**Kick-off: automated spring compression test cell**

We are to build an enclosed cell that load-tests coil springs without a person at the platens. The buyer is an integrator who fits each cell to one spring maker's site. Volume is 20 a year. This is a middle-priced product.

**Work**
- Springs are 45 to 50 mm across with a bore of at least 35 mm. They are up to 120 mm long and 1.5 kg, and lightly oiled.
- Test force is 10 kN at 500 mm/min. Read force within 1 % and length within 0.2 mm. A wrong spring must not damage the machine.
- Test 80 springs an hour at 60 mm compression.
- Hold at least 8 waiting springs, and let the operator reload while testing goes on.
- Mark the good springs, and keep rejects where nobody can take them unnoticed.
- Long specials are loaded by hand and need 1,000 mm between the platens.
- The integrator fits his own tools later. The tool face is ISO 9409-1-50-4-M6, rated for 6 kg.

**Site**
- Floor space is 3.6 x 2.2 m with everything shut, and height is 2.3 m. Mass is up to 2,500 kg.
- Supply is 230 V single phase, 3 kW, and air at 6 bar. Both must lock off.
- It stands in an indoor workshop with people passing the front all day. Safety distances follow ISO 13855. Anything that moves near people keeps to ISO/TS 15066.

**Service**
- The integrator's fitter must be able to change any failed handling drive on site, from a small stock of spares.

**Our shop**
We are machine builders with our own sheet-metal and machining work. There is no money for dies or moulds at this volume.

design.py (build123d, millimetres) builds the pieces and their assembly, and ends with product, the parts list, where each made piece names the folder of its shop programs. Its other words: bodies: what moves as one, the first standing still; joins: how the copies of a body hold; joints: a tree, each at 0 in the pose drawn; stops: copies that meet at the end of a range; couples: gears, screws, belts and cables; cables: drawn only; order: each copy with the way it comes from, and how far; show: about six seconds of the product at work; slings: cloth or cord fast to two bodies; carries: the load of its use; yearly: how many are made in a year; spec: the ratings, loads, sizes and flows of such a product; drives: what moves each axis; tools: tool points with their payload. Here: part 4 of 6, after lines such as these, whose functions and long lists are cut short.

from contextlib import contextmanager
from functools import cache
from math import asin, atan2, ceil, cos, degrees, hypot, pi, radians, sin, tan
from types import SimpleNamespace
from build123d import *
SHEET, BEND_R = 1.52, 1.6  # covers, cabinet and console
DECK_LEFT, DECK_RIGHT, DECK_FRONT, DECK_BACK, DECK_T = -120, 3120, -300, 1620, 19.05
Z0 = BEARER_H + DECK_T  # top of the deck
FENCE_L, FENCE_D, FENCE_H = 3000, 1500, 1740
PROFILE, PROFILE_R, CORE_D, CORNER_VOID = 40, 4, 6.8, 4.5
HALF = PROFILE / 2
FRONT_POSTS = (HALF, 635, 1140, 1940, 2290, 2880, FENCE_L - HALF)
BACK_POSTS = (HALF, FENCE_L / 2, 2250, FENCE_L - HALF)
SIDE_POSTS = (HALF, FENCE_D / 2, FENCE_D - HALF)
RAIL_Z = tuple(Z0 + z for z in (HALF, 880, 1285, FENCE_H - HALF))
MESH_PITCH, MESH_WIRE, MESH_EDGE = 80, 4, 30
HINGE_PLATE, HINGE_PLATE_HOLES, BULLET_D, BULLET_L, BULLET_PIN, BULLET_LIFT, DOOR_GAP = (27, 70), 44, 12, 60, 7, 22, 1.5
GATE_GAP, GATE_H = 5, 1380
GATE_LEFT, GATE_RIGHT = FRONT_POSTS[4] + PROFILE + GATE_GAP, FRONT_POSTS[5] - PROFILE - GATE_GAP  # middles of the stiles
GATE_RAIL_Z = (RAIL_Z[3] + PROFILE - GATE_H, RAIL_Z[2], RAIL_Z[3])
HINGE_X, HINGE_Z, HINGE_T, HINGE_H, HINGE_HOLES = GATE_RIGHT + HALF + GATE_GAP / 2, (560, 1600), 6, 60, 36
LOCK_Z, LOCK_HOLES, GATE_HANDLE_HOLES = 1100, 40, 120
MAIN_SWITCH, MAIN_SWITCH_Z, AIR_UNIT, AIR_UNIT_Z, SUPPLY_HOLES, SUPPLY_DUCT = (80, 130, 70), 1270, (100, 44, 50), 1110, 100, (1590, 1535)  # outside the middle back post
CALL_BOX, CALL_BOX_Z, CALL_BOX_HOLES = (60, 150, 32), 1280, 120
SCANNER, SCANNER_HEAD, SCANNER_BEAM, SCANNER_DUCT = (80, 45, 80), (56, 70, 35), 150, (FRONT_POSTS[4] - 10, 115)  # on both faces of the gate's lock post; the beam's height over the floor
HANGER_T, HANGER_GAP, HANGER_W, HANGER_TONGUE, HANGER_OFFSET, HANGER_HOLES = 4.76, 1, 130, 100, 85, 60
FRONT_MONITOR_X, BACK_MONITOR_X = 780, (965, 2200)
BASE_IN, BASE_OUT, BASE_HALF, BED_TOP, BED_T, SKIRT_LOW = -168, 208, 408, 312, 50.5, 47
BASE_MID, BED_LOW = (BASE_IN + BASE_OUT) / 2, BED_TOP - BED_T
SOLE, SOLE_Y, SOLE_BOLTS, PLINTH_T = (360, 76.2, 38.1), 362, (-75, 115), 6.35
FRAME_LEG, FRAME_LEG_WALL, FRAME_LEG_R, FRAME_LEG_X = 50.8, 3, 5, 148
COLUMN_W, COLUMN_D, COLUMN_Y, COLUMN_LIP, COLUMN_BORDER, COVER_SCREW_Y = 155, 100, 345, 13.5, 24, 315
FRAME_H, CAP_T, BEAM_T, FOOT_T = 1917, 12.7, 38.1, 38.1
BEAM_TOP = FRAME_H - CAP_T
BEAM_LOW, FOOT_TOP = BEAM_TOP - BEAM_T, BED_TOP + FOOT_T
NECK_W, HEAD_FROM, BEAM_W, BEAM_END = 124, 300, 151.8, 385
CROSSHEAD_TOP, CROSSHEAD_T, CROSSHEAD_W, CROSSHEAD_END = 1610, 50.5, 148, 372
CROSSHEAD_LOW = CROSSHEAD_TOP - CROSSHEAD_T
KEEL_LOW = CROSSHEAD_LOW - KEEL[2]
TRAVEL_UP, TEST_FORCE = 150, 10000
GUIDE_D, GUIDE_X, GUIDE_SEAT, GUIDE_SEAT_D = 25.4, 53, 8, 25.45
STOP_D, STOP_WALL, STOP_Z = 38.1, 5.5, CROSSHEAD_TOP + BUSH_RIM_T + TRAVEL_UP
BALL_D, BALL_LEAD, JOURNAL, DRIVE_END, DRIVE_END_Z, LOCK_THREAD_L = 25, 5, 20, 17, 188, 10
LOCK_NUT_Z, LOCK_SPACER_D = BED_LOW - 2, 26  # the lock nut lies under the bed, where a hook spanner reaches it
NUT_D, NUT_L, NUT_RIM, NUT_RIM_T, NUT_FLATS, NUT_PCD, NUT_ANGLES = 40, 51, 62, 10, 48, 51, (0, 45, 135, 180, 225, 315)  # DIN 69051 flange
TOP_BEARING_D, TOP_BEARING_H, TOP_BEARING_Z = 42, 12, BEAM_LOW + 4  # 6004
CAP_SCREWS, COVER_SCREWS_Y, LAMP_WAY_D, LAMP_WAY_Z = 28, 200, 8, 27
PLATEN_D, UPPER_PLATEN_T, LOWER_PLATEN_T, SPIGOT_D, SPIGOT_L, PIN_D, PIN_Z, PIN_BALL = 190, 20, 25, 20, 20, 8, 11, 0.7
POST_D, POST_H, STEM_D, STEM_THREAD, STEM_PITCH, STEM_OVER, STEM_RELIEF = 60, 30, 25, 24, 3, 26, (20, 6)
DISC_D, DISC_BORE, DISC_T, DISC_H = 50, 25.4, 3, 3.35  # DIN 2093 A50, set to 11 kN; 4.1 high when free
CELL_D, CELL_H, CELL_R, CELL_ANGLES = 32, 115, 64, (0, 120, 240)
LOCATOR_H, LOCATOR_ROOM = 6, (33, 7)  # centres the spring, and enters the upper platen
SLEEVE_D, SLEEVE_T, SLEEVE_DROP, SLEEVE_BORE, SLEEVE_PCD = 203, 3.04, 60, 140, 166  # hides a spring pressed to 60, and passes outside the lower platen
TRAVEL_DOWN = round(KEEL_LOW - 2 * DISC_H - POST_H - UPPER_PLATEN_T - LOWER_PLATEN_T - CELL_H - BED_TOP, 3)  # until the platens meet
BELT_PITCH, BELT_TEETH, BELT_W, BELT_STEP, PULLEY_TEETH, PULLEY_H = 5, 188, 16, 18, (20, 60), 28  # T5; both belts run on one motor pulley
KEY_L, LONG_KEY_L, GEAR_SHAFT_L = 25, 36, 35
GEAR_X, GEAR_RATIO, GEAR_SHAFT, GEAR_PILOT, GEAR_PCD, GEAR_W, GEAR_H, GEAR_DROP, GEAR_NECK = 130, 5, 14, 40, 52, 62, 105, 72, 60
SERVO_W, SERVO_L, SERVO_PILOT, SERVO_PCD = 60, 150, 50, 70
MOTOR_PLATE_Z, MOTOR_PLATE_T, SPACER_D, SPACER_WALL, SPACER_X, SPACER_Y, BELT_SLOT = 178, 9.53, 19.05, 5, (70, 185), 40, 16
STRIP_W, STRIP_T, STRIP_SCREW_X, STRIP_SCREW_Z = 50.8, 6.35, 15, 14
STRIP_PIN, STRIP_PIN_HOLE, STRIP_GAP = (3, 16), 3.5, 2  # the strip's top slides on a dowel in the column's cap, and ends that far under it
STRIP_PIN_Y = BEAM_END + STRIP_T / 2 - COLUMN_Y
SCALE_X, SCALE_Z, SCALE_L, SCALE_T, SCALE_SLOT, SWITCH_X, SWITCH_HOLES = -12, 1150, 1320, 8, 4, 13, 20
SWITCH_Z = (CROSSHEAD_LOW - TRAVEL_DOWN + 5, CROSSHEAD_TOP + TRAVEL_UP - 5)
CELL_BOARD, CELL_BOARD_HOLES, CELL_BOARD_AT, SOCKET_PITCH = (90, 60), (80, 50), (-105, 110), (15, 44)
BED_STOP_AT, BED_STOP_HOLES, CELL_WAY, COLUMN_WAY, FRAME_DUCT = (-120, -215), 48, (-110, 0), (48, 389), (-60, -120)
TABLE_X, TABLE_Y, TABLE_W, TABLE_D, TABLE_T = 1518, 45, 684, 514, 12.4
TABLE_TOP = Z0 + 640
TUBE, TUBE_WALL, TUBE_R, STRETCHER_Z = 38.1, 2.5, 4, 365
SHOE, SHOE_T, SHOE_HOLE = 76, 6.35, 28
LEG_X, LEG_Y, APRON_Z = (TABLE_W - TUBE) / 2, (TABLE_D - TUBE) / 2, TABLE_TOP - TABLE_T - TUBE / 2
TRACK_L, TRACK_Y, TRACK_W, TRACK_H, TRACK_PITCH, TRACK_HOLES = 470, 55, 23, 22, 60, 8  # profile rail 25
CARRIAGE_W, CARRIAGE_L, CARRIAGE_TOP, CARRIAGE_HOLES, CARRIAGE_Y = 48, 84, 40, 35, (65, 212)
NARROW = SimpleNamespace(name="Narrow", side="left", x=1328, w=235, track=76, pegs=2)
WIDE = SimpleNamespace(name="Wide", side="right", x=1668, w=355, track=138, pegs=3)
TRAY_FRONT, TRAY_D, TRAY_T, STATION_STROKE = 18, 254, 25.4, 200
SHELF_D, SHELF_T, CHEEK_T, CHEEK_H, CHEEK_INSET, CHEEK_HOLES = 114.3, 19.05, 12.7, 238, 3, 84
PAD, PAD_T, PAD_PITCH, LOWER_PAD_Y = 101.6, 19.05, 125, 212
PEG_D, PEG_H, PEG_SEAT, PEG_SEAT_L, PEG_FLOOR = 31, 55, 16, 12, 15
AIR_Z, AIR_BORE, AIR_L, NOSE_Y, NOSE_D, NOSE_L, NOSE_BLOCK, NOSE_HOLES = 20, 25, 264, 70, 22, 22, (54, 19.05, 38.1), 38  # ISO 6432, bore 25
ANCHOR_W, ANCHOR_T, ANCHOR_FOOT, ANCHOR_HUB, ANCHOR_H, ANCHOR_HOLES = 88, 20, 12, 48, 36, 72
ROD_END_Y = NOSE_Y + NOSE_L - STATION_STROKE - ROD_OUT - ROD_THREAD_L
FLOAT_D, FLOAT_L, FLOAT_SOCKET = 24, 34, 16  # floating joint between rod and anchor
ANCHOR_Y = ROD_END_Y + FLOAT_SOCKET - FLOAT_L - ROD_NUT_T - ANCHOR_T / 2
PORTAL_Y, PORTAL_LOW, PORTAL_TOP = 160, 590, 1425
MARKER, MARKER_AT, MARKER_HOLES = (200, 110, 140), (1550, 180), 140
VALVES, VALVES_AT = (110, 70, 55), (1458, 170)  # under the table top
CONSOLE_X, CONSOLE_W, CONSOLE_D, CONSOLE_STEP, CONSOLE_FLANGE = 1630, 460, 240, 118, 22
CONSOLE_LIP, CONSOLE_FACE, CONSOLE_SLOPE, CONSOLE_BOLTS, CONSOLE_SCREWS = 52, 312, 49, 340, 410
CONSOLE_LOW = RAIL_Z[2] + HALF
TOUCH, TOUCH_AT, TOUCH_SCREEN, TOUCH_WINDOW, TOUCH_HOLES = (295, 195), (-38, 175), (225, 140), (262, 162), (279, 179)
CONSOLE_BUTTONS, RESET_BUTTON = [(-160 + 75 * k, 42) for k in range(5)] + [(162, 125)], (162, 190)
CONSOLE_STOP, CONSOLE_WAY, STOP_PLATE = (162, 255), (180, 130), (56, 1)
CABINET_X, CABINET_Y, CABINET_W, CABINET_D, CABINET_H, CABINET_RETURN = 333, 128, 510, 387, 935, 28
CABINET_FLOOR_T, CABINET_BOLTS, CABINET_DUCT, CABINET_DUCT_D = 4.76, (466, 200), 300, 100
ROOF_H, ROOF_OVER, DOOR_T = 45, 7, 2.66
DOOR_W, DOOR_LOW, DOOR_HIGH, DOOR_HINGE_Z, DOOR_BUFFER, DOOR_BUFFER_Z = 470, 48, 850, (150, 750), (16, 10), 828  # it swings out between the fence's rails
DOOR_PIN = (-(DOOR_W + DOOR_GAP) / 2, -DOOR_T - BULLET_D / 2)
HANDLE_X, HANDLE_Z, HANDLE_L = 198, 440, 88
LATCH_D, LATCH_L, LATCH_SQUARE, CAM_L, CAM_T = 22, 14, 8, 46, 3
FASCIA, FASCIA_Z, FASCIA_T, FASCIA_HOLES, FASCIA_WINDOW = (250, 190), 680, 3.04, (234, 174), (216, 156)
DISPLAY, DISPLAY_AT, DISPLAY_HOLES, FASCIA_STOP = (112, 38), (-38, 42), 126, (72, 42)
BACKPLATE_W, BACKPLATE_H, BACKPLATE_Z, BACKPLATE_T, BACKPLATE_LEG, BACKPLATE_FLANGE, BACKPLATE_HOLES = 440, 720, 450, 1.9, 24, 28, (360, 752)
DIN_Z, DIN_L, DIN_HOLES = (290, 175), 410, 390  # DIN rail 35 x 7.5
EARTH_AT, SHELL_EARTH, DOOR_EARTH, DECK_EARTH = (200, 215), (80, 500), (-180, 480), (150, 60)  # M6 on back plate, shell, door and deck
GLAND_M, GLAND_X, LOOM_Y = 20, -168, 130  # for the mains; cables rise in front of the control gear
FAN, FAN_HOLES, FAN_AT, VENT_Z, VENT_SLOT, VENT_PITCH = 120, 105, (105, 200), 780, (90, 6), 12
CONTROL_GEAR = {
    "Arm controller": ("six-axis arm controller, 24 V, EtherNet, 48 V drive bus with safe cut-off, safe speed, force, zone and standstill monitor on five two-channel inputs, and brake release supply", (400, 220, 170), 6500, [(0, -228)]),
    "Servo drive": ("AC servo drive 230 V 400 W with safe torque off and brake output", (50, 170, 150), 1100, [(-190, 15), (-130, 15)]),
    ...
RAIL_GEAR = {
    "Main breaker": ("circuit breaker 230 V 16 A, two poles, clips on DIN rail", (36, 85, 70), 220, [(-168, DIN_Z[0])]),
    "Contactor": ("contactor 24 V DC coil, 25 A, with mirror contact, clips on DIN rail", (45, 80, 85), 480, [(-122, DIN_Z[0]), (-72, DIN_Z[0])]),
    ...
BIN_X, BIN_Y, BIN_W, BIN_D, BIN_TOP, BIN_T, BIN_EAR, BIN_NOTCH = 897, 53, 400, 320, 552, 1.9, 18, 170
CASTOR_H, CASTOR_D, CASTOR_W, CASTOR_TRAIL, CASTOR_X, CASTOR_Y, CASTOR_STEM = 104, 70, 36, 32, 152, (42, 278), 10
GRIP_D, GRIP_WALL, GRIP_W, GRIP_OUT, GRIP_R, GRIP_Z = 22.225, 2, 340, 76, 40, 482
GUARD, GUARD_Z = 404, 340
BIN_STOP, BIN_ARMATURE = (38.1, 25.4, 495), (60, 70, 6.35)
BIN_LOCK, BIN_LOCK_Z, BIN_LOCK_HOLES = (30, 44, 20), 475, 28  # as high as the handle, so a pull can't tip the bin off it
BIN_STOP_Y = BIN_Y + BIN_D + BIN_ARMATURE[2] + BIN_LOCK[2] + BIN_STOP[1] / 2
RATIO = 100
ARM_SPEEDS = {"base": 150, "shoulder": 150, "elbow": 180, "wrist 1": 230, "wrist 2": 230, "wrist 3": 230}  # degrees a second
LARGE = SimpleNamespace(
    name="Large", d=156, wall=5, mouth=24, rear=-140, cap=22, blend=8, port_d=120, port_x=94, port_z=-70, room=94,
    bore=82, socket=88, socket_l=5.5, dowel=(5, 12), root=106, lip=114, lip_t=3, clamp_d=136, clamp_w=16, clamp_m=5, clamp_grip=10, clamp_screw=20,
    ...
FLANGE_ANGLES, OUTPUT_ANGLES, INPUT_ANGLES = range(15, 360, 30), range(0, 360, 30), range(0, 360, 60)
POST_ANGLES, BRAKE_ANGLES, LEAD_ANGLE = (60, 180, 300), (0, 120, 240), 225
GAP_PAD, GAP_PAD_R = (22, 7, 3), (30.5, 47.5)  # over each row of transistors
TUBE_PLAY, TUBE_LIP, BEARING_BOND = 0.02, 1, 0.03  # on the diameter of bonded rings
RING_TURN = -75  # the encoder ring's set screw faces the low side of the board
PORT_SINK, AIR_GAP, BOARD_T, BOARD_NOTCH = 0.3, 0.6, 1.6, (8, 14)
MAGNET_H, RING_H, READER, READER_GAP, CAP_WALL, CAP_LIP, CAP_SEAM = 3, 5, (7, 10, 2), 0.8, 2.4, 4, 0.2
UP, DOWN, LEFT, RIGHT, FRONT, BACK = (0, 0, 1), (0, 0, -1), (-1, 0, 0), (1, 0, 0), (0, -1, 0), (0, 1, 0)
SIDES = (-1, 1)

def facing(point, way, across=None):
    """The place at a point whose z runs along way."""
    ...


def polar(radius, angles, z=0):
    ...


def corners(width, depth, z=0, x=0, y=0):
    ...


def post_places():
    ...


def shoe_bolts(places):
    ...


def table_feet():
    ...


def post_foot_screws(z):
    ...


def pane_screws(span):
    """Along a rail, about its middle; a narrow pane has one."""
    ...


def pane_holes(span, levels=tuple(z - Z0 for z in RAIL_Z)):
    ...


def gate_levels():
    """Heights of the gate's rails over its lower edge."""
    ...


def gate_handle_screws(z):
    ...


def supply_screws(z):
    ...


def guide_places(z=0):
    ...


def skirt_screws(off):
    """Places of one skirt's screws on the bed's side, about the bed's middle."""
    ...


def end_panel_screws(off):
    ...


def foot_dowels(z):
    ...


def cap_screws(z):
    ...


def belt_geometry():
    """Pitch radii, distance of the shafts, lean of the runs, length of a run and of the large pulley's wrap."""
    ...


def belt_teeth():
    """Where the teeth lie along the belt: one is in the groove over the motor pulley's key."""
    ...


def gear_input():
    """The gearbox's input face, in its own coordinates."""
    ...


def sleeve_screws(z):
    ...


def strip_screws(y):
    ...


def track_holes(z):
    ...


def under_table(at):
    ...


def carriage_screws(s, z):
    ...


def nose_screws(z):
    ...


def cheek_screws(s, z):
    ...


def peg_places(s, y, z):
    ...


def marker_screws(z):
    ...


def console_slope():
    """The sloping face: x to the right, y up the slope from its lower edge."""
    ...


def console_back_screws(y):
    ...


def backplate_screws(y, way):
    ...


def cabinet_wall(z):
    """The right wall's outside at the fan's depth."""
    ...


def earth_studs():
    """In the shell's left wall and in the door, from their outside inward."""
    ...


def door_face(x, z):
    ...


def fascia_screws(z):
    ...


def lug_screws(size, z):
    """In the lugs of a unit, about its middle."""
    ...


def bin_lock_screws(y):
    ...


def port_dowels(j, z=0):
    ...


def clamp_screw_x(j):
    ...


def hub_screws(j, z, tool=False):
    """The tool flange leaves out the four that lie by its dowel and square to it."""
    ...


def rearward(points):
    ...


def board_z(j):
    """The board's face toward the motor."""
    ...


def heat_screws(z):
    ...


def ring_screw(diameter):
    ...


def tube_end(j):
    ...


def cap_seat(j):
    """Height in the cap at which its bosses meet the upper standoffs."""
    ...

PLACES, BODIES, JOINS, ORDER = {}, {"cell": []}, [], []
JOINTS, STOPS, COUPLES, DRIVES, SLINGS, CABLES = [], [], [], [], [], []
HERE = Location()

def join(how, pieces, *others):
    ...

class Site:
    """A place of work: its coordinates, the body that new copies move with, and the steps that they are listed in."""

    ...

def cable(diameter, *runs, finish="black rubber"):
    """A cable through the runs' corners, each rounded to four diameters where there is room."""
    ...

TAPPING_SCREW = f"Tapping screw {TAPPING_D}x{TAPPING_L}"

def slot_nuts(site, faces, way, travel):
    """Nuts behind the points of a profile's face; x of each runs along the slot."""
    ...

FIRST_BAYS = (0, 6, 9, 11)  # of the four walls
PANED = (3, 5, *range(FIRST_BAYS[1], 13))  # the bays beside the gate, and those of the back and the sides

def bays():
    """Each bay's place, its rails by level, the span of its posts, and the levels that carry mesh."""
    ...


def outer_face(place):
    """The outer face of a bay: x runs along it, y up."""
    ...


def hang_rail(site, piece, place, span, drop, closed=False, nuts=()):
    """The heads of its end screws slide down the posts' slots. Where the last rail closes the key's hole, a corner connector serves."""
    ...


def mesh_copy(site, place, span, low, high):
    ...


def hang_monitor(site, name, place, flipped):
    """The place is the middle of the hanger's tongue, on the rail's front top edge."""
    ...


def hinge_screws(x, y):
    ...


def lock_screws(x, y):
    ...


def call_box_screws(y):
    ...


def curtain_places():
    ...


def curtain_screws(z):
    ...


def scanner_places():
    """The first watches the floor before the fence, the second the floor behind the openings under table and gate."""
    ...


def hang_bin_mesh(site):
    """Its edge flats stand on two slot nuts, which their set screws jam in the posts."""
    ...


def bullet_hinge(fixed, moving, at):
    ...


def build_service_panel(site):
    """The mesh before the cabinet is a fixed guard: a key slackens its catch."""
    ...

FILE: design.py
def build_posts(site, places):
    for x, y in places:
        corner = x in BACK_POSTS[::3] and y != SIDE_POSTS[1]
        with site.aside(f"post {post_places().index((x, y)) + 1}") as bench:
            bench.fit("Corner post" if corner else "Post", [Pos(x, y, Z0) * Rot(0, 0, 90 * (y == SIDE_POSTS[1]))])
            foot = bench.at(Pos(x, y, Z0 - DECK_T))
            foot.fit("Post foot", way=DOWN)
            foot.screw("Cap screw M12x35", [facing((0, 0, 0), DOWN)])
    site.screw("Countersunk screw M8x35", [(x + dx, y + dy, z) for x, y in places for dx, dy, z in post_foot_screws(Z0)])

def build_fence(site):
    slot_nuts(site, sorted(curtain_screws(0), key=lambda place: place.position.Z), UP, FENCE_H)
    hang_bin_mesh(site)
    tongues = {(1, 6): BACK_MONITOR_X[0] - HANGER_OFFSET, (1, 7): BACK_MONITOR_X[1] - HANGER_OFFSET, (3, 1): FRONT_MONITOR_X + HANGER_OFFSET}  # by level and bay
    monitors = []
    for level, z in enumerate(RAIL_Z):
        drop = FENCE_H + Z0 - z + 2 * PROFILE
        for number, (place, rails, span, _) in enumerate(bays()):
            if rails[level]:
                closed = number not in FIRST_BAYS and bool(bays()[number - 1][1][level])
                nuts = [Pos(tongues[level, number] - place.position.X + k * HANGER_HOLES / 2, 0, HALF) for k in SIDES if (level, number) in tongues]
                if number in PANED:
                    nuts += [outer_face(place) * Pos(x, 0) for x in pane_screws(span)]
                hang_rail(site, rails[level], place * Pos(0, 0, z), span, drop, closed, nuts)
        for (at, number), x in tongues.items():
            if at == level:
                monitors.append(hang_monitor(site, f"monitor {number}", Pos(x, bays()[number][0].position.Y - HALF, z + HALF), level < 3))
        if level < 3:
            site.put([mesh_copy(site, place, span, z, RAIL_Z[level + 1]) for place, _, span, meshed in bays() if level in meshed], UP, drop)
    for place, rails, span, _ in [bays()[number] for number in PANED]:
        wall = site.at(place * Pos(0, 0, Z0) * outer_face(place))
        wall.fit(rails[0].replace("rail", "pane"), travel=20)
        wall.screw("Flange screw M6x12", pane_holes(span))
    for place in scanner_places():
        slot_nuts(site.at(place), supply_screws(0), BACK, FENCE_H)
        site.at(place).fit("Area scanner")
        site.at(place).screw("Cap screw M6x16", supply_screws(6), SCANNER[2] + 20)
    slot_nuts(site, hinge_screws(FRONT_POSTS[5], 0) + lock_screws(FRONT_POSTS[4], PROFILE) + call_box_screws(0), UP, FENCE_H)
    site.fit("Light curtain", curtain_places(), FRONT)
    site.screw("Cap screw M6x16", curtain_screws(6), 26)
    site.fit("Call box", [facing((x, 0, CALL_BOX_Z), FRONT, RIGHT) for x in FRONT_POSTS[2:4]], FRONT)
    site.screw("Cap screw M6x16", call_box_screws(-6), 45)
    lock = site.fit("Guard lock", [facing((FRONT_POSTS[4], PROFILE, LOCK_Z), BACK, RIGHT)], BACK)
    site.screw("Cap screw M6x20", lock_screws(FRONT_POSTS[4], PROFILE + 10), 45)
    build_gate(site, *lock)
    build_service_panel(site)
    for pieces, z, head in ((["Air unit"], AIR_UNIT_Z, 30), (["Main switch", "Main switch handle"], MAIN_SWITCH_Z, MAIN_SWITCH[2] + 20)):
        post = site.at(facing((BACK_POSTS[1], FENCE_D, z), BACK, LEFT))
        slot_nuts(post, supply_screws(0), BACK, FENCE_H)
        post.put([post.copy(piece) for piece in pieces])
        post.screw("Cap screw M6x16", supply_screws(6), head)
    return monitors


def build_gate(site, lock):
    place, span, top = Pos((GATE_LEFT + GATE_RIGHT) / 2, HALF), GATE_RIGHT - GATE_LEFT, GATE_RAIL_Z[2] + HALF
    with site.aside("gate", FRONT, 100) as bench:
        gate = bench.joint("gate", "hinge", UP, (HINGE_X, -HINGE_T, HINGE_Z[0]), range=[0, 180], holds_by="hand")  # shut, Guard lock holds it: by its permanent magnet, or locked by its coil
        gate.fit("Gate stile", [(x, HALF, top - GATE_H) for x in (GATE_LEFT, GATE_RIGHT)])
        for z, above in zip(GATE_RAIL_Z, GATE_RAIL_Z[1:] + (None,)):
            drop = top - z + PROFILE
            hang_rail(gate, "Gate rail", place * Pos(0, 0, z), span, drop, nuts=[outer_face(place) * Pos(x, 0) for x in pane_screws(span)])
            if above:
                gate.put([mesh_copy(gate, place, span, z, above)], UP, drop)
        front = gate.at(place * Pos(0, 0, top - GATE_H) * outer_face(place))
        front.fit("Gate pane", travel=20)
        front.screw("Flange screw M6x12", pane_holes(span, gate_levels()))
        grip = facing((GATE_LEFT, 0, LOCK_Z), FRONT, RIGHT)
        slot_nuts(gate, hinge_screws(GATE_RIGHT, 0) + lock_screws(GATE_LEFT, PROFILE) + [grip * place for place in gate_handle_screws(0)], UP, GATE_H)
        gate.fit("Gate handle", [grip], FRONT)
        gate.screw("Cap screw M6x16", [grip * place for place in gate_handle_screws(6)], 60)
        armature = gate.fit("Guard armature", [facing((GATE_LEFT, PROFILE, LOCK_Z), BACK, RIGHT)], BACK)
        for z in HINGE_Z:
            leaves = bench.put([bench.copy("Hinge fixed leaf", (HINGE_X, -HINGE_T, z)), gate.copy("Hinge moving leaf", (HINGE_X, -HINGE_T, z))], FRONT)
        gate.screw("Countersunk screw M6x16", hinge_screws(GATE_RIGHT, -HINGE_T) + lock_screws(GATE_LEFT, PROFILE + 6))
    site.screw("Countersunk screw M6x16", hinge_screws(FRONT_POSTS[5], -HINGE_T))
    STOPS.extend([{"joint": "gate", "at": 0, "between": [*armature, lock]}, {"joint": "gate", "at": 180, "between": leaves[::-1]}])


# -------- Load frames

def bearing_pair(site, turning, name, place, way, travel=60):
    """Both rings of a bearing in one step: the outer on this site's body, the inner on the turning one."""
    return site.put([site.copy(f"{name} outer ring", place), site.at(body=turning).copy(f"{name} inner ring", place)], way, travel)


def belt_places(side):
    """The belt toward the column on that side, and the turn of that column's screw at which its pulley meshes."""
    _, large, _, lean, run, _ = belt_geometry()
    heading, level = degrees(atan2(COLUMN_Y, -GEAR_X)), DRIVE_END_Z + (side > 0) * BELT_STEP
    tooth = next(s for s in belt_teeth() if s > run)
    belt = Pos(GEAR_X, 0, level + 10 + BELT_W / 2) * Rot(90 - 90 * side, 0, 0) * Rot(0, 0, heading)
    return belt, level, side * (heading + degrees(pi / 2 - lean - (tooth - run) / large))


def keyed_pulley(site, piece, place, bore, way):
    wheel = site.fit(piece, [place], way, 2 * PULLEY_H + 5)
    site.screw("Set screw M4x6", [place * facing((0, bore / 2 + 6, 4), BACK)], 16)
    return wheel[0]


def build_frame_drive(site, name, screws):
    """Servo, angle gearbox and a belt to each screw."""
    gear, plate_top = Pos(GEAR_X, 0, MOTOR_PLATE_Z), MOTOR_PLATE_Z + MOTOR_PLATE_T
    output = site.joint(f"{name} gear output", "hinge", UP, (GEAR_X, 0, MOTOR_PLATE_Z)).body
    rotor = site.at(gear * gear_input()).joint(f"{name} servo", "hinge", UP).body
    site.fit("Motor spacer", [(x, k * SPACER_Y, plate_top) for x in SPACER_X for k in SIDES], DOWN)
    with site.aside(f"{name} drive", RIGHT, 200) as bench:
        box = bench.at(gear)
        gears = box.put([box.copy("Gearbox case"), box.at(body=output).copy("Gearbox output"), box.at(body=rotor).copy("Gearbox input", gear_input())])
        box.at(body=output).fit("Key", [(GEAR_SHAFT / 2 - 3, 0, GEAR_SHAFT_L - 2.5 - KEY_L / 2)], RIGHT, 10)
        box.fit("Motor plate", travel=80)
        box.screw("Cap screw M5x20", polar(GEAR_PCD / 2, range(45, 360, 90), MOTOR_PLATE_T))
        flange = box.at(gear_input())
        with flange.aside(f"{name} servo") as case:
            motor = case.put([case.copy("Servo motor"), case.at(body=rotor).copy("Servo rotor")])
            case.at(body=rotor).fit("Key", [(GEAR_SHAFT / 2 - 3, 0, -16)], RIGHT, 10)
        flange.screw("Cap screw M4x16", polar(SERVO_PCD / 2, range(45, 360, 90), 8))
        shaft = bench.at(Pos(GEAR_X, 0), output)
        small = keyed_pulley(shaft, "Motor pulley", Pos(0, 0, DRIVE_END_Z), GEAR_SHAFT, UP)
    site.screw("Cap screw M8x100", [facing((x, k * SPACER_Y, MOTOR_PLATE_Z), DOWN) for x in SPACER_X for k in SIDES])
    for k, screw in screws.items():
        belt, level, _ = belt_places(k)
        screw.fit("Long key", [(DRIVE_END / 2 - 3, 0, DRIVE_END_Z + (PULLEY_H + BELT_STEP) / 2)], RIGHT, 10)
        large = keyed_pulley(screw, "Screw pulley", Pos(0, 0, level), DRIVE_END, DOWN)
        site.steps.append({"put": [site.copy("Toothed belt", belt)], "in_place": "opened"})  # endless: it is laid on while the motor plate is slid back
        pair = {"follows": output, "drive": screw.body, "between": [small, large]} if k < 0 else {"follows": screw.body, "drive": output, "between": [large, small]}
        COUPLES.append({**pair, "belt": site.steps[-1]["put"][0]})
    COUPLES.append({"follows": rotor, "drive": output, "ratio": GEAR_RATIO, "between": [gears[2], gears[1]], "unit": True})
    DRIVES.append({"joint": f"{name} crosshead", "by": motor, "rated": TEST_FORCE, "peak": 1.1 * TEST_FORCE, "speed": 8.3, "brake": True})  # as limited in Servo drive


def build_crosshead(site, name, screws):
    with site.aside(f"{name} crosshead", UP, FRAME_H) as bench:
        head = bench.at(body=f"{name} crosshead")
        plate = head.fit("Crosshead", [(0, 0, CROSSHEAD_LOW)])
        join("weld", head.fit("Crosshead keel", [(0, 0, KEEL_LOW)], DOWN), *plate)
        spindles = {}
        for k, screw in screws.items():
            spindles[k], nut = head.put([screw.copy("Ball screw"), head.copy("Ball nut", (0, k * COLUMN_Y, CROSSHEAD_TOP))], UP, FRAME_H)
            if k < 0:  # the other nut drives as much; its screw is coupled through the belts instead
                COUPLES.append({"follows": screw.body, "drive": head.body, "ratio": -360 / BALL_LEAD, "between": [spindles[k], nut], "unit": True})
        head.screw("Cap screw M6x25", [(x, y + k * COLUMN_Y, z) for k in SIDES for x, y, z in polar(NUT_PCD / 2, NUT_ANGLES, CROSSHEAD_TOP + NUT_RIM_T)])
        low = KEEL_LOW - 2 * DISC_H
        head.fit("Disc spring", [Pos(0, 0, KEEL_LOW) * Rot(180, 0, 0)], DOWN)
        head.fit("Disc spring", [(0, 0, low)], DOWN)
        stem = head.at(Pos(0, 0, low - POST_H) * Rot(0, 0, 90))
        post = stem.fit("Overload post", way=DOWN, travel=110)
        head.fit("Nut M24", [(0, 0, CROSSHEAD_TOP)], UP, 20)
        with stem.aside(f"{name} upper platen", DOWN, 35) as press:
            platen = press.fit("Upper platen")
            with press.aside(f"{name} sleeve", UP, 90) as guard:
                collar = guard.fit("Sleeve collar")
                join("weld", guard.fit("Platen sleeve", way=DOWN), *collar)
            press.screw("Button screw M5x10", sleeve_screws(SLEEVE_T))
        pin = stem.at(facing((POST_D / 2, 0, PIN_Z), RIGHT, BACK))
        join("snap", pin.put([pin.copy("Platen pin"), pin.copy("Platen pin ring")], UP, POST_D + 12)[:1], *post)
        join("glue", head.fit("Position magnet", [facing((SCALE_X, CROSSHEAD_END, CROSSHEAD_LOW + CROSSHEAD_T / 2), BACK, RIGHT)], BACK, 10), *plate)
    bushes = site.at(body=head.body).fit("Guide bush", guide_places(CROSSHEAD_TOP), UP, BEAM_TOP - CROSSHEAD_LOW)  # dry, so that they float in their holes
    return plate[0], bushes, platen[0], spindles


def build_column_trim(site, name, feet, crosshead, beam):
    """Sensors, bellows, covers, caps and the lamp."""
    with site.aside(f"{name} sensors", BACK) as bench:
        strip = bench.at(Pos(0, BEAM_END))
        strip.fit("Sensor strip")
        strip.fit("Position sensor", [facing((SCALE_X, 0, SCALE_Z), FRONT, RIGHT)], FRONT)
        strip.screw("Cap screw M4x10", [facing((SCALE_X, 4 - SCALE_T, SCALE_Z + k * (SCALE_L / 2 - 10)), FRONT) for k in SIDES], 20)
        strip.fit("Limit switch", [facing((SWITCH_X, 0, z), FRONT, RIGHT) for z in SWITCH_Z], FRONT)
        strip.screw("Cap screw M3x12", [facing((SWITCH_X, -6.5, z + k * SWITCH_HOLES / 2), FRONT) for z in SWITCH_Z for k in SIDES], 20)
    site.screw("Countersunk screw M5x12", strip_screws(BEAM_END + STRIP_T))
    for k in SIDES:
        column = site.at(Pos(0, k * COLUMN_Y) * Rot(0, 0, 90 - 90 * k))
        for piece, z, fixed in (("Lower bellows", FOOT_TOP, feet[k]), ("Upper bellows", CROSSHEAD_TOP, beam)):
            folds = column.fit(piece, [(0, HEAD_FROM - COLUMN_Y, z)], FRONT, 30)
            join("glue", folds, fixed, crosshead)  # by self-adhesive hook-and-loop tape, so it pulls off for greasing
            SLINGS.append([*folds, "cell", f"{name} crosshead"])
        with column.aside(f"{name} cover {k}", UP, FRAME_H) as bench:
            panel = bench.fit("Column panel", [(0, 0, BED_TOP)])
            for place, way in ((Pos(0, 0, BED_TOP), RIGHT), (Pos(0, 0, BEAM_TOP) * Rot(0, 180, 0), LEFT)):
                join("weld", bench.fit("Column cover", [place], way, COLUMN_BORDER), *panel)
        column.screw("Button screw M5x10", [facing((i * COLUMN_W / 2, COVER_SCREW_Y - COLUMN_Y, z), (i, 0, 0)) for i in SIDES for z in (BED_TOP + FOOT_T / 2, BEAM_TOP - BEAM_T / 2)])
        if k < 0:
            column.fit("Lamp cap", [(0, 0, BEAM_TOP)])
        else:
            with column.at(Pos(0, 0, BEAM_TOP)).aside(f"{name} cap") as bench:
                lid = bench.fit("Column cap")
                join("press", bench.fit("Dowel {}x{}".format(*STRIP_PIN), [(0, STRIP_PIN_Y, -STRIP_PIN[1] / 2)], DOWN, 15), *lid)
        column.screw("Countersunk screw M5x20", cap_screws(FRAME_H))
    site.fit("Beam cover", [(0, 0, BEAM_TOP)])
    site.screw("Countersunk screw M5x20", [(0, k * COVER_SCREWS_Y, FRAME_H) for k in SIDES])
    site.put([site.copy(piece, (0, -COLUMN_Y, FRAME_H)) for piece in ("Lamp body", "Lamp lens")])


def build_frame(cell, name):
    with cell.aside(f"{name} frame", UP, 100) as site:
        site.joint(f"{name} crosshead", "slide", UP, (0, 0, CROSSHEAD_LOW), range=[-TRAVEL_DOWN, TRAVEL_UP])
        screws = {k: site.at(Pos(0, k * COLUMN_Y) * Rot(0, 0, belt_places(k)[2])).joint(f"{name} screw {label}", "hinge", UP, (0, 0, BED_TOP)) for k, label in zip(SIDES, "AB")}
        bed, soles = site.fit("Bed", [(0, 0, BED_LOW)]), []
        for k in SIDES:
            legs = site.fit("Frame leg", [(BASE_MID + i * FRAME_LEG_X, k * SOLE_Y, SOLE[2]) for i in SIDES], DOWN)
            soles += site.fit("Frame sole", [(BASE_MID, k * SOLE_Y, 0)], DOWN)
            join("weld", legs, *bed, soles[-1])
        join("weld", site.fit("Frame plinth", [(BASE_MID + k * (SOLE[0] - PLINTH_T) / 2, 0, 0) for k in SIDES], DOWN), *soles)
        join("press", site.fit("Dowel 8x24", foot_dowels(BED_TOP - 12), UP, 15), *bed)
        feet = {}
        for k in SIDES:
            with site.aside(f"{name} foot {k}") as bench:
                feet[k], = bench.fit("Column foot", [Pos(0, k * COLUMN_Y, BED_TOP) * Rot(0, 0, 90 - 90 * k)])
                bearing_pair(bench, screws[k].body, "Thrust bearing", Pos(0, k * COLUMN_Y, BED_TOP), DOWN)
        site.fit("Guide column", guide_places(FOOT_TOP - GUIDE_SEAT))
        site.screw("Cap screw M12x100", [facing(p, DOWN) for p in guide_places(BED_LOW)])
        crosshead, bushes, upper, spindles = build_crosshead(site, name, screws)
        stops = [Pos(p) * Rot(0, 0, 90 if p[1] < 0 else -90) for p in guide_places(STOP_Z)]
        sleeves = site.fit("Stop sleeve", stops, UP, 150)
        site.screw("Set screw M5x6", [place * facing((GUIDE_D / 2 + 6, 0, 20), RIGHT) for place in stops], 10)
        beam, = site.fit("Top beam", [(0, 0, BEAM_LOW)])
        site.screw("Cap screw M12x40", guide_places(BEAM_TOP - 13), 60)
        for k, screw in screws.items():
            for piece in ("Bearing spacer", "Screw lock nut"):
                screw.fit(piece, [(0, 0, LOCK_NUT_Z)], DOWN, BED_TOP - DRIVE_END_Z + 5)
            races = bearing_pair(site, screw.body, "Top bearing", Pos(0, k * COLUMN_Y, TOP_BEARING_Z), UP)
            join("press", races[1:], spindles[k])  # the outer ring floats in the beam
        join("glue", bushes, crosshead)  # only now, with the beam tight and the crosshead wound down to the feet, the resin is injected and left to cure
        site.fit("Load cell", polar(CELL_R, CELL_ANGLES, BED_TOP))
        site.screw("Cap screw M8x65", [facing(p, DOWN) for p in polar(CELL_R, CELL_ANGLES, BED_LOW)])
        platen = site.at(Pos(0, 0, BED_TOP + CELL_H))
        lower, = platen.fit("Lower platen")
        platen.screw("Countersunk screw M8x35", polar(CELL_R, CELL_ANGLES, LOWER_PLATEN_T - PORT_SINK), 42)
        platen.fit("Locator", [(0, 0, LOWER_PLATEN_T)])
        platen.screw("Countersunk screw M8x30", [(0, 0, LOWER_PLATEN_T + LOCATOR_H - PORT_SINK)])
        STOPS.extend({"joint": f"{name} crosshead", "at": at, "between": pair} for at, pair in ((-TRAVEL_DOWN, [upper, lower]), (TRAVEL_UP, [bushes[0], sleeves[0]])))
        under = site.at(Pos(*CELL_BOARD_AT, BED_LOW) * Rot(180, 0, 0))
        under.screw("Standoff M3x10", corners(*CELL_BOARD_HOLES))
        under.fit("Load cell board", [(0, 0, 10)])
        under.screw("Cap screw M3x6", corners(*CELL_BOARD_HOLES, 10 + BOARD_T))
        build_frame_drive(site, name, screws)
        build_column_trim(site, name, feet, crosshead, beam)
        site.put([site.copy(piece, (*BED_STOP_AT, BED_TOP)) for piece in ("Stop station", "Stop station head")])
        site.screw("Cap screw M4x16", [(BED_STOP_AT[0], BED_STOP_AT[1] + k * BED_STOP_HOLES / 2, BED_TOP + 6) for k in SIDES], 60)
    for k in SIDES:
        cell.thread_in([cell.copy("Cap screw M12x55", (x, k * SOLE_Y, SOLE[2])) for x in SOLE_BOLTS], (0, 0, 57), (0, k * 100, 0))
    for turn in (0, 180):
        skirt = cell.at(Pos(BASE_MID, 0) * Rot(0, 0, turn))
        skirt.fit("Frame end panel", way=BACK, travel=30)
        skirt.fit("Frame skirt", way=RIGHT, travel=30)
        skirt.screw("Button screw M5x10", skirt_screws(SHEET) + end_panel_screws(SHEET))


# -------- Table, stations, portal and console

def fit_pegs(site, places):
    site.fit("Peg pad", places)
    site.fit("Peg", [(x, y, z + PAD_T) for x, y, z in places])
    site.screw("Cap screw M8x50", [(x, y, z + PAD_T + PEG_FLOOR) for x, y, z in places], 95)


def build_station(table, s):
    name, site = f"{s.side} station", table.at(Pos(s.x, 0, TABLE_TOP))
    slide = site.joint(name, "slide", FRONT, (0, CARRIAGE_Y[0], CARRIAGE_TOP), range=[0, STATION_STROKE])
    site.fit("Profile rail", [(k * s.track, TRACK_Y, 0) for k in SIDES])
    site.screw("Cap screw M6x25", [(k * s.track, TRACK_Y + y, z) for k in SIDES for _, y, z in track_holes(TRACK_H - 9)], 40)
    for y in CARRIAGE_Y:
        slide.fit("Carriage", [(k * s.track, y, 0) for k in SIDES], BACK, TRACK_L)
    nose = facing((0, NOSE_Y + NOSE_L, AIR_Z), FRONT, RIGHT)
    with site.aside(f"{s.side} cylinder") as bench:
        barrel, rod = bench.put([bench.at(body=name).copy("Air cylinder barrel", nose), bench.copy("Air cylinder rod", nose)])
        bench.at(body=name).fit("Nose block", [(0, NOSE_Y + NOSE_L - NOSE_BLOCK[1] / 2, CARRIAGE_TOP)], FRONT, 300)
        for piece, y in (("Rod nut", ROD_END_Y + FLOAT_SOCKET), ("Floating joint", ANCHOR_Y + ANCHOR_T / 2)):
            bench.fit(piece, [facing((0, y, AIR_Z), BACK, RIGHT)], FRONT, 30)
        bench.fit("Rod anchor", [(0, ANCHOR_Y, 0)], FRONT, 30)
    site.screw("Cap screw M6x20", [(k * ANCHOR_HOLES / 2, ANCHOR_Y, ANCHOR_FOOT) for k in SIDES])
    top = CARRIAGE_TOP + TRAY_T
    with slide.aside(f"{s.side} tray") as bench:
        bench.fit(f"{s.name} tray", [(0, 0, CARRIAGE_TOP)])
        bench.fit("Cheek", [(x, TRAY_FRONT + SHELF_D / 2, top) for x, _, _ in cheek_screws(s, 0)[::2]])
        bench.screw("Cap screw M6x30", [facing(p, DOWN) for p in cheek_screws(s, CARRIAGE_TOP + 8)], 40)
    slide.screw("Cap screw M6x25", carriage_screws(s, top - 8) + nose_screws(top - 8), 35)
    fit_pegs(slide, peg_places(s, LOWER_PAD_Y, top))
    slide.fit(f"{s.name} shelf", [(0, 0, top + CHEEK_H)])
    slide.screw("Cap screw M6x25", cheek_screws(s, top + CHEEK_H + SHELF_T - 8), 35)
    fit_pegs(slide, peg_places(s, TRAY_FRONT + SHELF_D / 2, top + CHEEK_H + SHELF_T))
    STOPS.extend({"joint": name, "at": at, "between": [barrel, rod]} for at in (0, STATION_STROKE))
    DRIVES.append({"joint": name, "by": [rod, barrel], "rated": 62, "peak": 74, "speed": 200})  # in and out at 1.5 bar, which can't crush a hand


def build_table(cell):
    """It slides in from the front, under the wrist, before the post on its right is set."""
    with cell.aside("table", moves=[(0, 0, 30), (30, 0, 0), (0, -2 * TABLE_D, 0)]) as table:
        site, across = table.at(Pos(TABLE_X, TABLE_Y)), Rot(0, 0, 90)
        top = site.fit("Table top", [(0, 0, TABLE_TOP)])
        legs = site.fit("Table leg", corners(2 * LEG_X, 2 * LEG_Y, Z0 + SHOE_T), DOWN)
        join("weld", legs, *top)
        for z, piece in ((APRON_Z, "Side apron"), (STRETCHER_Z, "Side stretcher")):
            for n, k in enumerate(SIDES):
                join("weld", site.fit("Long table tube", [(0, k * LEG_Y, z)], (0, k, 0)), *legs[n::2])
                join("weld", site.fit(piece, [Pos(k * LEG_X, 0, z) * across], (k, 0, 0)), *legs[2 * n:2 * n + 2])
        JOINS.extend([shoe, leg, "weld"] for shoe, leg in zip(site.fit("Table shoe", corners(2 * LEG_X, 2 * LEG_Y, Z0), DOWN), legs))
        table.at(under_table(VALVES_AT)).fit("Valve island", travel=100)
        table.at(under_table(VALVES_AT)).screw("Cap screw M4x8", lug_screws(VALVES, 2))
        for s in (NARROW, WIDE):
            build_station(table, s)
        portal, side = table.at(Pos(TABLE_X, PORTAL_Y)), TABLE_W / 2
        for k in SIDES:
            portal.fit("Portal leg", [(k * (side + HALF), 0, PORTAL_LOW)], (k, 0, 0))
            portal.screw("Button screw M8x60", [facing((k * (side + PROFILE), i * HALF, APRON_Z), (k, 0, 0)) for i in SIDES])
        marker = Pos(*MARKER_AT, PORTAL_TOP - PROFILE)
        with table.aside("portal beam") as bench:
            bench.fit("Portal beam", [(TABLE_X, PORTAL_Y, PORTAL_TOP - HALF)])
            slot_nuts(bench, [marker * facing(p, DOWN, RIGHT) for p in marker_screws(0)], RIGHT, TABLE_W)
            bench.fit("Marking head", [marker], DOWN)
            bench.screw("Cap screw M6x16", [marker * facing(p, DOWN) for p in marker_screws(-6)], MARKER[2] + 20)
        portal.screw("Button screw M8x60", corners(TABLE_W + PROFILE, PROFILE, PORTAL_TOP))
    cell.screw("Cap screw M6x20", [(x, y, Z0 + SHOE_T) for x, y in shoe_bolts(table_feet())])


def panel_buttons(site, piece, places, thickness, way_out=lambda y: ()):
    site.screw(piece, [Pos(*p) for p in places], 20)
    for x, y in places:
        site.thread_in([site.copy("Contact block", (x, y, -thickness))], (0, 0, -18), *way_out(y))


def build_console(cell):
    site = cell.at(Pos(CONSOLE_X, 0, CONSOLE_LOW))
    with site.aside("console", FRONT, 300) as bench:
        floor = bench.fit("Console floor")
        join("press", bench.fit("Clinch nut M6", [(k * CONSOLE_BOLTS / 2, HALF, SHEET) for k in SIDES], UP, 10), *floor)
        face = bench.fit("Console face")
        join("weld", face, *floor)
        for k in SIDES:
            join("weld", bench.fit("Console side", [(k * (CONSOLE_W - SHEET) / 2, 0, 0)], (k, 0, 0)), *face, *floor)
        slope = bench.at(console_slope())
        behind = Vector(0, cos(radians(CONSOLE_SLOPE)), -sin(radians(CONSOLE_SLOPE))) * CONSOLE_D
        slope.fit("Stop plate", [(*CONSOLE_STOP, 0)], UP, 10)
        for piece, places, plate in (("Push button", [*CONSOLE_BUTTONS, RESET_BUTTON], 0), ("Stop button", [CONSOLE_STOP], STOP_PLATE[1])):
            panel_buttons(slope.at(Pos(0, 0, plate)), piece, places, SHEET + plate, lambda y: ((0, max(200 - y, 1), 0), behind))
        JOINS.append([*slope.put([slope.copy(piece, Pos(*TOUCH_AT)) for piece in ("Touch panel", "Touch screen")]), "glue"])
        slope.screw(TAPPING_SCREW, corners(*TOUCH_HOLES, 3, *TOUCH_AT), 16)
        back = bench.fit("Console back", [(0, CONSOLE_D, 0)], BACK)
        bench.screw(TAPPING_SCREW, console_back_screws(CONSOLE_D + SHEET))
        join("snap", bench.fit("Grommet", [facing((k * CONSOLE_WAY[0], CONSOLE_D + SHEET, CONSOLE_WAY[1]), BACK) for k in SIDES], BACK, 10), *back)
    site.screw("Button screw M6x50", [facing((k * CONSOLE_BOLTS / 2, HALF, -PROFILE), DOWN) for k in SIDES])


# -------- Cabinet and bin

def build_control_gear(site):
    with site.at(facing((0, CABINET_D - SHEET - BACKPLATE_LEG, BACKPLATE_Z), FRONT, RIGHT)).aside("control gear", UP, CABINET_D + 50) as plate:
        plate.fit("Back plate")
        plate.screw("Button screw M6x16", [facing((*EARTH_AT, -BACKPLATE_T), DOWN)])
        for piece, z in (("Nut M6", 0), ("Earth lug", 5.2), ("Nut M6", 6)):
            plate.fit(piece, [(*EARTH_AT, z)], UP, 20)
        for name, (_, size, _, places) in CONTROL_GEAR.items():
            plate.fit(name, [(x, y, 0) for x, y in places])
            plate.screw(TAPPING_SCREW, [(x + dx, y + dy, z) for x, y in places for dx, dy, z in lug_screws(size, 2)])
        hats = dict(zip(DIN_Z, plate.fit("DIN rail", [(0, y, 0) for y in DIN_Z])))
        plate.screw(TAPPING_SCREW, [(k * DIN_HOLES / 2, y, 1) for k in SIDES for y in DIN_Z])
        for name, (*_, places) in RAIL_GEAR.items():
            join("snap", plate.fit(name, [(x, y, 0) for x, y in places], UP, 15), hats[places[0][1]])
    site.screw("Button screw M6x8", backplate_screws(CABINET_D - SHEET - BACKPLATE_T, FRONT))


def fit_earth(site, sheet, thickness, *way_out):
    """The sheet is bare under the lug."""
    join("press", site.fit("Clinch stud M6x16", way=DOWN, travel=20), *sheet)
    for piece, z in (("Earth lug", 0), ("Nut M6", 0.8)):
        site.thread_in([site.copy(piece, (0, 0, thickness + z))], (0, 0, 50), *way_out)


def door_swing():
    """The angle at which the door's buffer meets the corner post's edge, and how far along the door it sits."""
    to_post = Vector(PROFILE - PROFILE_R - CABINET_X - DOOR_PIN[0], PROFILE_R - CABINET_Y - DOOR_PIN[1])
    short = asin((DOOR_BUFFER[1] - BULLET_D / 2 + PROFILE_R) / to_post.length)
    return round(degrees(-atan2(to_post.Y, to_post.X) - short), 1), round(to_post.length * cos(short))


def build_door(site, front, shell):
    wide, along = door_swing()
    with site.aside("cabinet door", FRONT, 80) as bench:
        door = bench.joint("cabinet door", "hinge", DOWN, (*DOOR_PIN, DOOR_HINGE_Z[0]), range=[0, wide], after={"panel catch": 90, "service panel": 200, "door latch": 90}, holds_by="hand", lifts_off=True)
        leaf = door.fit("Cabinet door")
        for z in DOOR_HINGE_Z:
            JOINS.extend([half, piece, "weld"] for half, piece in zip(bullet_hinge(bench, door, (*DOOR_PIN, z)), front + leaf))
        fit_earth(door.at(earth_studs()[1]), leaf, DOOR_T)
        buffer = door.fit("Door buffer", [facing((DOOR_PIN[0] + along, -DOOR_T, DOOR_BUFFER_Z), BACK)], FRONT, 10)
        join("glue", buffer, *leaf)
        latch = door.at(door_face(HANDLE_X, HANDLE_Z))
        spindle = latch.joint("door latch", "hinge", UP)
        JOINTS[-1]["holds_by"] = latch.put([latch.copy("Latch body"), spindle.copy("Door handle")], UP, 20)
        latch.fit("Latch nut", [(0, 0, -DOOR_T - 5)], DOWN, 20)
    spindle = Site(site.steps, spindle.place, spindle.body)
    for piece, place in (("Latch cam", HERE), ("Button screw M6x8", facing((0, 0, -LATCH_L - 0.05 - CAM_T), DOWN))):
        spindle.thread_in([spindle.copy(piece, place)], (0, 0, -25), (-HANDLE_X, FASCIA_Z - HANDLE_Z, 0), (0, 0, 70))
    fascia = site.at(door_face(0, FASCIA_Z), door.body)
    with fascia.aside("fascia") as plate:
        plate.fit("Fascia")
        plate.put([plate.copy("Force display"), plate.copy("Keypad")], DOWN, 20)
        plate.screw("Button screw M3x8", fascia_screws(FASCIA_T))
        panel_buttons(plate.at(Pos(0, 0, FASCIA_T)), "Stop button", [FASCIA_STOP], FASCIA_T)
    fascia.screw("Button screw M4x8", corners(*FASCIA_HOLES, FASCIA_T))
    STOPS.extend([{"joint": "cabinet door", "at": 0, "between": leaf + shell}, {"joint": "cabinet door", "at": wide, "between": [*buffer, "Corner post-1"]}])


def build_cabinet(cell):
    site = cell.at(Pos(CABINET_X, CABINET_Y, Z0))
    with site.aside("cabinet") as bench:
        shell = bench.fit("Cabinet shell")
        join("press", bench.fit("Clinch nut M6", backplate_screws(CABINET_D, BACK), BACK, 10), *shell)
        front = bench.fit("Cabinet front", way=FRONT)
        join("weld", front + bench.fit("Cabinet floor", [(0, CABINET_D / 2, 0)], DOWN) + bench.fit("Cabinet roof", [(0, CABINET_D / 2, CABINET_H)]), *shell)
        bench.thread_in([bench.copy("Cable gland", (GLAND_X, LOOM_Y, CABINET_FLOOR_T))], (0, 0, 72), (0, -CABINET_D, 0))
        fit_earth(bench.at(earth_studs()[0]), shell, SHEET, (-CABINET_D, 0, 0))
        build_control_gear(bench)
        wall = bench.at(cabinet_wall(FAN_AT[1]))
        wall.thread_in([wall.copy("Fan", (0, 0, -SHEET))], (0, 0, -30), (-CABINET_D, 0, 0))
        wall.screw(TAPPING_SCREW, corners(FAN_HOLES, FAN_HOLES))
    for x, y, z in corners(*CABINET_BOLTS, CABINET_FLOOR_T, 0, CABINET_D / 2):
        site.thread_in([site.copy("Cap screw M8x20", (x, y, z))], (0, 0, 72), (-x / 4, 0, 0), (0, -CABINET_D, 0))
    for piece, z in (("Earth lug", 0), ("Cap screw M6x16", 0.8)):  # the deck is bare under the lug
        site.thread_in([site.copy(piece, (*DECK_EARTH, z))], (0, 0, 72), (0, -CABINET_D, 0))
    build_door(site, front, shell)

def build_bin(cell):
    with cell.at(Pos(BIN_X, BIN_STOP_Y, Z0)).aside("bin stop") as bench:
        post = bench.fit("Bin stop")
        join("weld", bench.fit("Bin stop shoe", way=DOWN), *post)
        lock = bench.fit("Bin lock", [(0, -BIN_STOP[1] / 2, 0)], FRONT)
        bench.screw("Cap screw M4x35", bin_lock_screws(BIN_STOP[1] / 2))
    cell.screw("Cap screw M6x20", [(x, y, Z0 + SHOE_T) for x, y in shoe_bolts([(BIN_X, BIN_STOP_Y, Z0)])])
    # The bin rolls and steers on its castors, whose swivels are drawn fast; Bin lock holds it home by its magnet
    site = cell.at(Pos(BIN_X, BIN_Y, Z0)).joint("bin", "slide", FRONT, (0, 0, CASTOR_H), range=[0, BIN_D], loose=True)
    with site.aside("bin", FRONT, BIN_D + 100) as bench:
        trough = bench.fit("Bin side") + bench.fit("Bin side", [Pos(0, BIN_D) * Rot(0, 0, 180)], LEFT)
        join("weld", trough[1:], trough[0])
        front, back = bench.fit("Bin end", way=FRONT), bench.fit("Bin end", [(0, BIN_D - BIN_T, 0)], BACK)
        for half in trough:
            join("weld", front + back, half)
        join("weld", bench.fit("Guard mesh", [(0, -MESH_WIRE, GUARD_Z)], FRONT) + bench.fit("Bin handle", [(0, 0, GRIP_Z)], FRONT, 100), *front)
        armature = bench.fit("Bin armature", [facing((0, BIN_D, BIN_LOCK_Z), BACK, RIGHT)], BACK)
        join("weld", armature, *back)
        for number, (x, y) in enumerate(((k * CASTOR_X, y) for k in SIDES for y in CASTOR_Y), 1):
            axle = facing((x, y - CASTOR_TRAIL, CASTOR_D / 2), RIGHT)
            wheel = bench.at(axle).joint(f"bin wheel {number}", "hinge", UP)
            bench.put([bench.copy("Castor fork", (x, y, 0)), wheel.copy("Castor wheel")], DOWN, 30)
            bench.fit("Lock nut M10", [(x, y, CASTOR_H + BIN_T)], UP, 20)
    STOPS.append({"joint": "bin", "at": 0, "between": armature + lock})


# -------- Arm

def build_joint(site, j, name, case, output, toward, way, link=None):
    """One joint, built aside. The site is its frame; case and output are bodies; toward is the x of its hub, in the cell."""
    turned = Location(Plane(site.place.position, x_dir=toward, z_dir=site.way(UP)))
    turn = site.place.inverse() * turned
    size, spin = j.name, site.at(body=case).joint(f"{name} rotor", "hinge", UP).body
    with site.at(body=case).aside(name, way, j.socket_l + 20) as fixed:
        shell = fixed.fit(f"{size} housing")
        with fixed.aside(f"{name} cartridge", UP, j.mouth - board_z(j) + 10) as bench:
            gears = bench.put([bench.copy(f"{size} reducer case"), bench.at(turn, output).copy(f"{size} reducer output"), bench.at(body=spin).copy(f"{size} wave generator")])
            with bench.at(body=spin).aside(f"{name} shaft", DOWN, 10) as lathe:
                shaft = lathe.fit(f"{size} rotor shaft")
                magnets = lathe.fit(f"{size} rotor", way=DOWN, travel=70)
                join("glue", magnets, *shaft)
                steady = bearing_pair(lathe, output, f"{size} tube bearing", Pos(0, 0, j.in_z - j.tube_bearing[2]), UP, 15)
                join("press", steady[:1], *shaft)
            bench.at(body=spin).screw(f"Cap screw M{j.in_m}x{j.in_screw}", rearward(polar(j.in_pcd / 2, INPUT_ANGLES, j.stack_z - j.stack)), 50)
            races = bearing_pair(bench, spin, f"{size} rear bearing", Pos(0, 0, j.bearing_z - j.bearing[2]), DOWN, 45)
            with bench.aside(f"{name} stator", DOWN, 110) as oven:
                sleeve = oven.fit(f"{size} motor sleeve")
                coils = oven.fit(f"{size} stator", travel=80)
                join("glue", coils, *sleeve)
            JOINS.extend([[races[1], *shaft, "press"], [races[0], *sleeve, "glue"]])
        fixed.screw(f"Cap screw M{j.m}x{j.flange_screw}", polar(j.pcd / 2, FLANGE_ANGLES, j.flange_t), 50)
        join("press", fixed.fit(f"{size} seal", travel=15), *shell)
        moving = fixed.at(turn, output)
        with moving.aside(f"{name} hub", UP, j.out - tube_end(j) + 5) as bench:
            disc, tube = bench.fit(link or f"{size} hub"), bench.fit(f"{size} cable tube", way=DOWN, travel=20)
            join("press", tube + ([] if link else fit_dowels(bench, j, j.collar)), *disc)
        join("glue", steady[1:], *tube)
        moving.screw(f"Cap screw M{j.m}x{j.hub_screw}", hub_screws(j, j.collar, bool(link)), 40)
        reach = j.back - j.rear + 10
        brake = fixed.put([fixed.copy(f"{size} brake body", (0, 0, j.back)), fixed.at(body=spin).copy(f"{size} brake disc", (0, 0, j.back))], DOWN, reach)
        join("press", brake[1:], *shaft)
        fixed.screw(f"Cap screw M3x{j.brake_screw}", rearward(polar(j.brake_pcd / 2, BRAKE_ANGLES, j.back - j.brake_h)), reach)
        join("glue", fixed.at(body=spin).fit(f"{size} motor encoder ring", [(0, 0, board_z(j) + READER[2] + READER_GAP)], DOWN, reach), *shaft)
        fixed.screw(f"Standoff M3x{j.post_l}", rearward(polar(j.post_r, POST_ANGLES, j.back)), reach)
        if j is LARGE:
            bridge = fixed.fit("Heat block", [(0, 0, j.back)], DOWN, reach)
            fixed.screw("Cap screw M3x20", rearward(heat_screws(j.back - 14)), reach)
            join("glue", fixed.fit("Gap pad", [(0, -r, board_z(j)) for r in GAP_PAD_R], DOWN, reach), *bridge)
        back = Pos(0, 0, board_z(j)) * Rot(180, 0, 0)
        with fixed.at(back).aside(f"{name} board", UP, reach) as bench:
            board, at = bench.fit(f"{size} driver board"), (READER[0] - j.ring_d) / 2
            join("solder", bench.fit("Encoder reader", [(at, 0, -READER[2])], DOWN, 5) + bench.fit("Encoder reader", [(at, 0, BOARD_T)], UP, 5), *board)
        collar = fixed.at(Pos(0, 0, tube_end(j)) * Rot(0, 0, RING_TURN), output)
        collar.fit(f"{size} output encoder ring", way=DOWN, travel=reach)
        collar.screw("Set screw M3x6", [ring_screw(j.tube - TUBE_PLAY + 12)], (j.ring_d - j.tube) / 2 + 1)
        join("press", moving.screw(f"{size} edge bush", [Pos(0, 0, j.collar), facing((0, 0, tube_end(j)), DOWN)], 15), *tube)
        fixed.at(back).screw(f"Standoff M3x{j.post_l}", polar(j.post_r, POST_ANGLES, BOARD_T), reach)
        lid = fixed.at(Pos(0, 0, j.rear) * Rot(180, 0, 0))
        lid.fit(f"{size} cap", travel=30)
        lid.screw("Cap screw M3x8", polar(j.post_r, POST_ANGLES, cap_seat(j) + 3), 45)
    COUPLES.append({"follows": spin, "drive": name, "ratio": -RATIO, "between": [gears[2], gears[1]], "unit": True})
    DRIVES.append({"joint": name, "by": coils + magnets, "rated": j.rated, "peak": j.peak, "speed": ARM_SPEEDS[name], "brake": True})
    fixed = Site(site.steps, site.place, case)
    top, notch, lead = board_z(j) - BOARD_T, (j.board_d - j.lead_hole) / 2 + 1, j.lead_hole - 2
    over, beside = top - j.plug_h - lead - 2, LEAD_ANGLE - degrees((lead / 2 + 1.2) / notch)
    way = ((j.lead_r, j.stack_z - j.stack - j.winding), (j.lead_r, j.back - 3), (notch, board_z(j) + 4), (notch, over + lead))
    cable(lead, fixed.run(*[polar(r, [LEAD_ANGLE], z)[0] for r, z in way], (0, -j.plug_r, over), (0, -j.plug_r, top)), finish="orange plastic")
    way, (x, y) = ((j.brake_d / 2, j.back - j.brake_h + 3), (notch, j.back - j.brake_h + 3), (notch, top - 14)), j.brake_socket
    cable(2, fixed.run(*[polar(r, [beside], z)[0] for r, z in way], (x, -y, top - 14), (x, -y, top - 6)), finish="red plastic")
    return SimpleNamespace(site=fixed, housing=shell, hub=disc)


def fit_dowels(site, j, z, way=1):
    """In the shoulder of a spigot."""
    return site.fit("Dowel {}x{}".format(*j.dowel), port_dowels(j, z - j.dowel[1] / 2), (0, 0, way), j.dowel[1])


def fit_link(site, piece, first, second, length, _):
    with site.aside(piece.lower(), UP, 30) as bench:
        casting = bench.fit(piece)
        join("press", fit_dowels(bench, first, 0, -1) + fit_dowels(bench, second, length), *casting)
    return casting


def plug_in(site, j, face, pieces):
    """Closes a clamp ring round the two pieces that meet on that face."""
    sides = [site.at(face * Rot(0, 0, turn)) for turn in (0, 180)]
    for side in sides:
        join("clamp", side.fit(f"{j.name} clamp half", way=BACK, travel=j.clamp_d / 2), *pieces)
    for side in sides:
        side.screw(f"Cap screw M{j.clamp_m}x{j.clamp_screw}", [facing((clamp_screw_x(j), j.clamp_grip, 0), BACK)], 2 * j.clamp_screw)
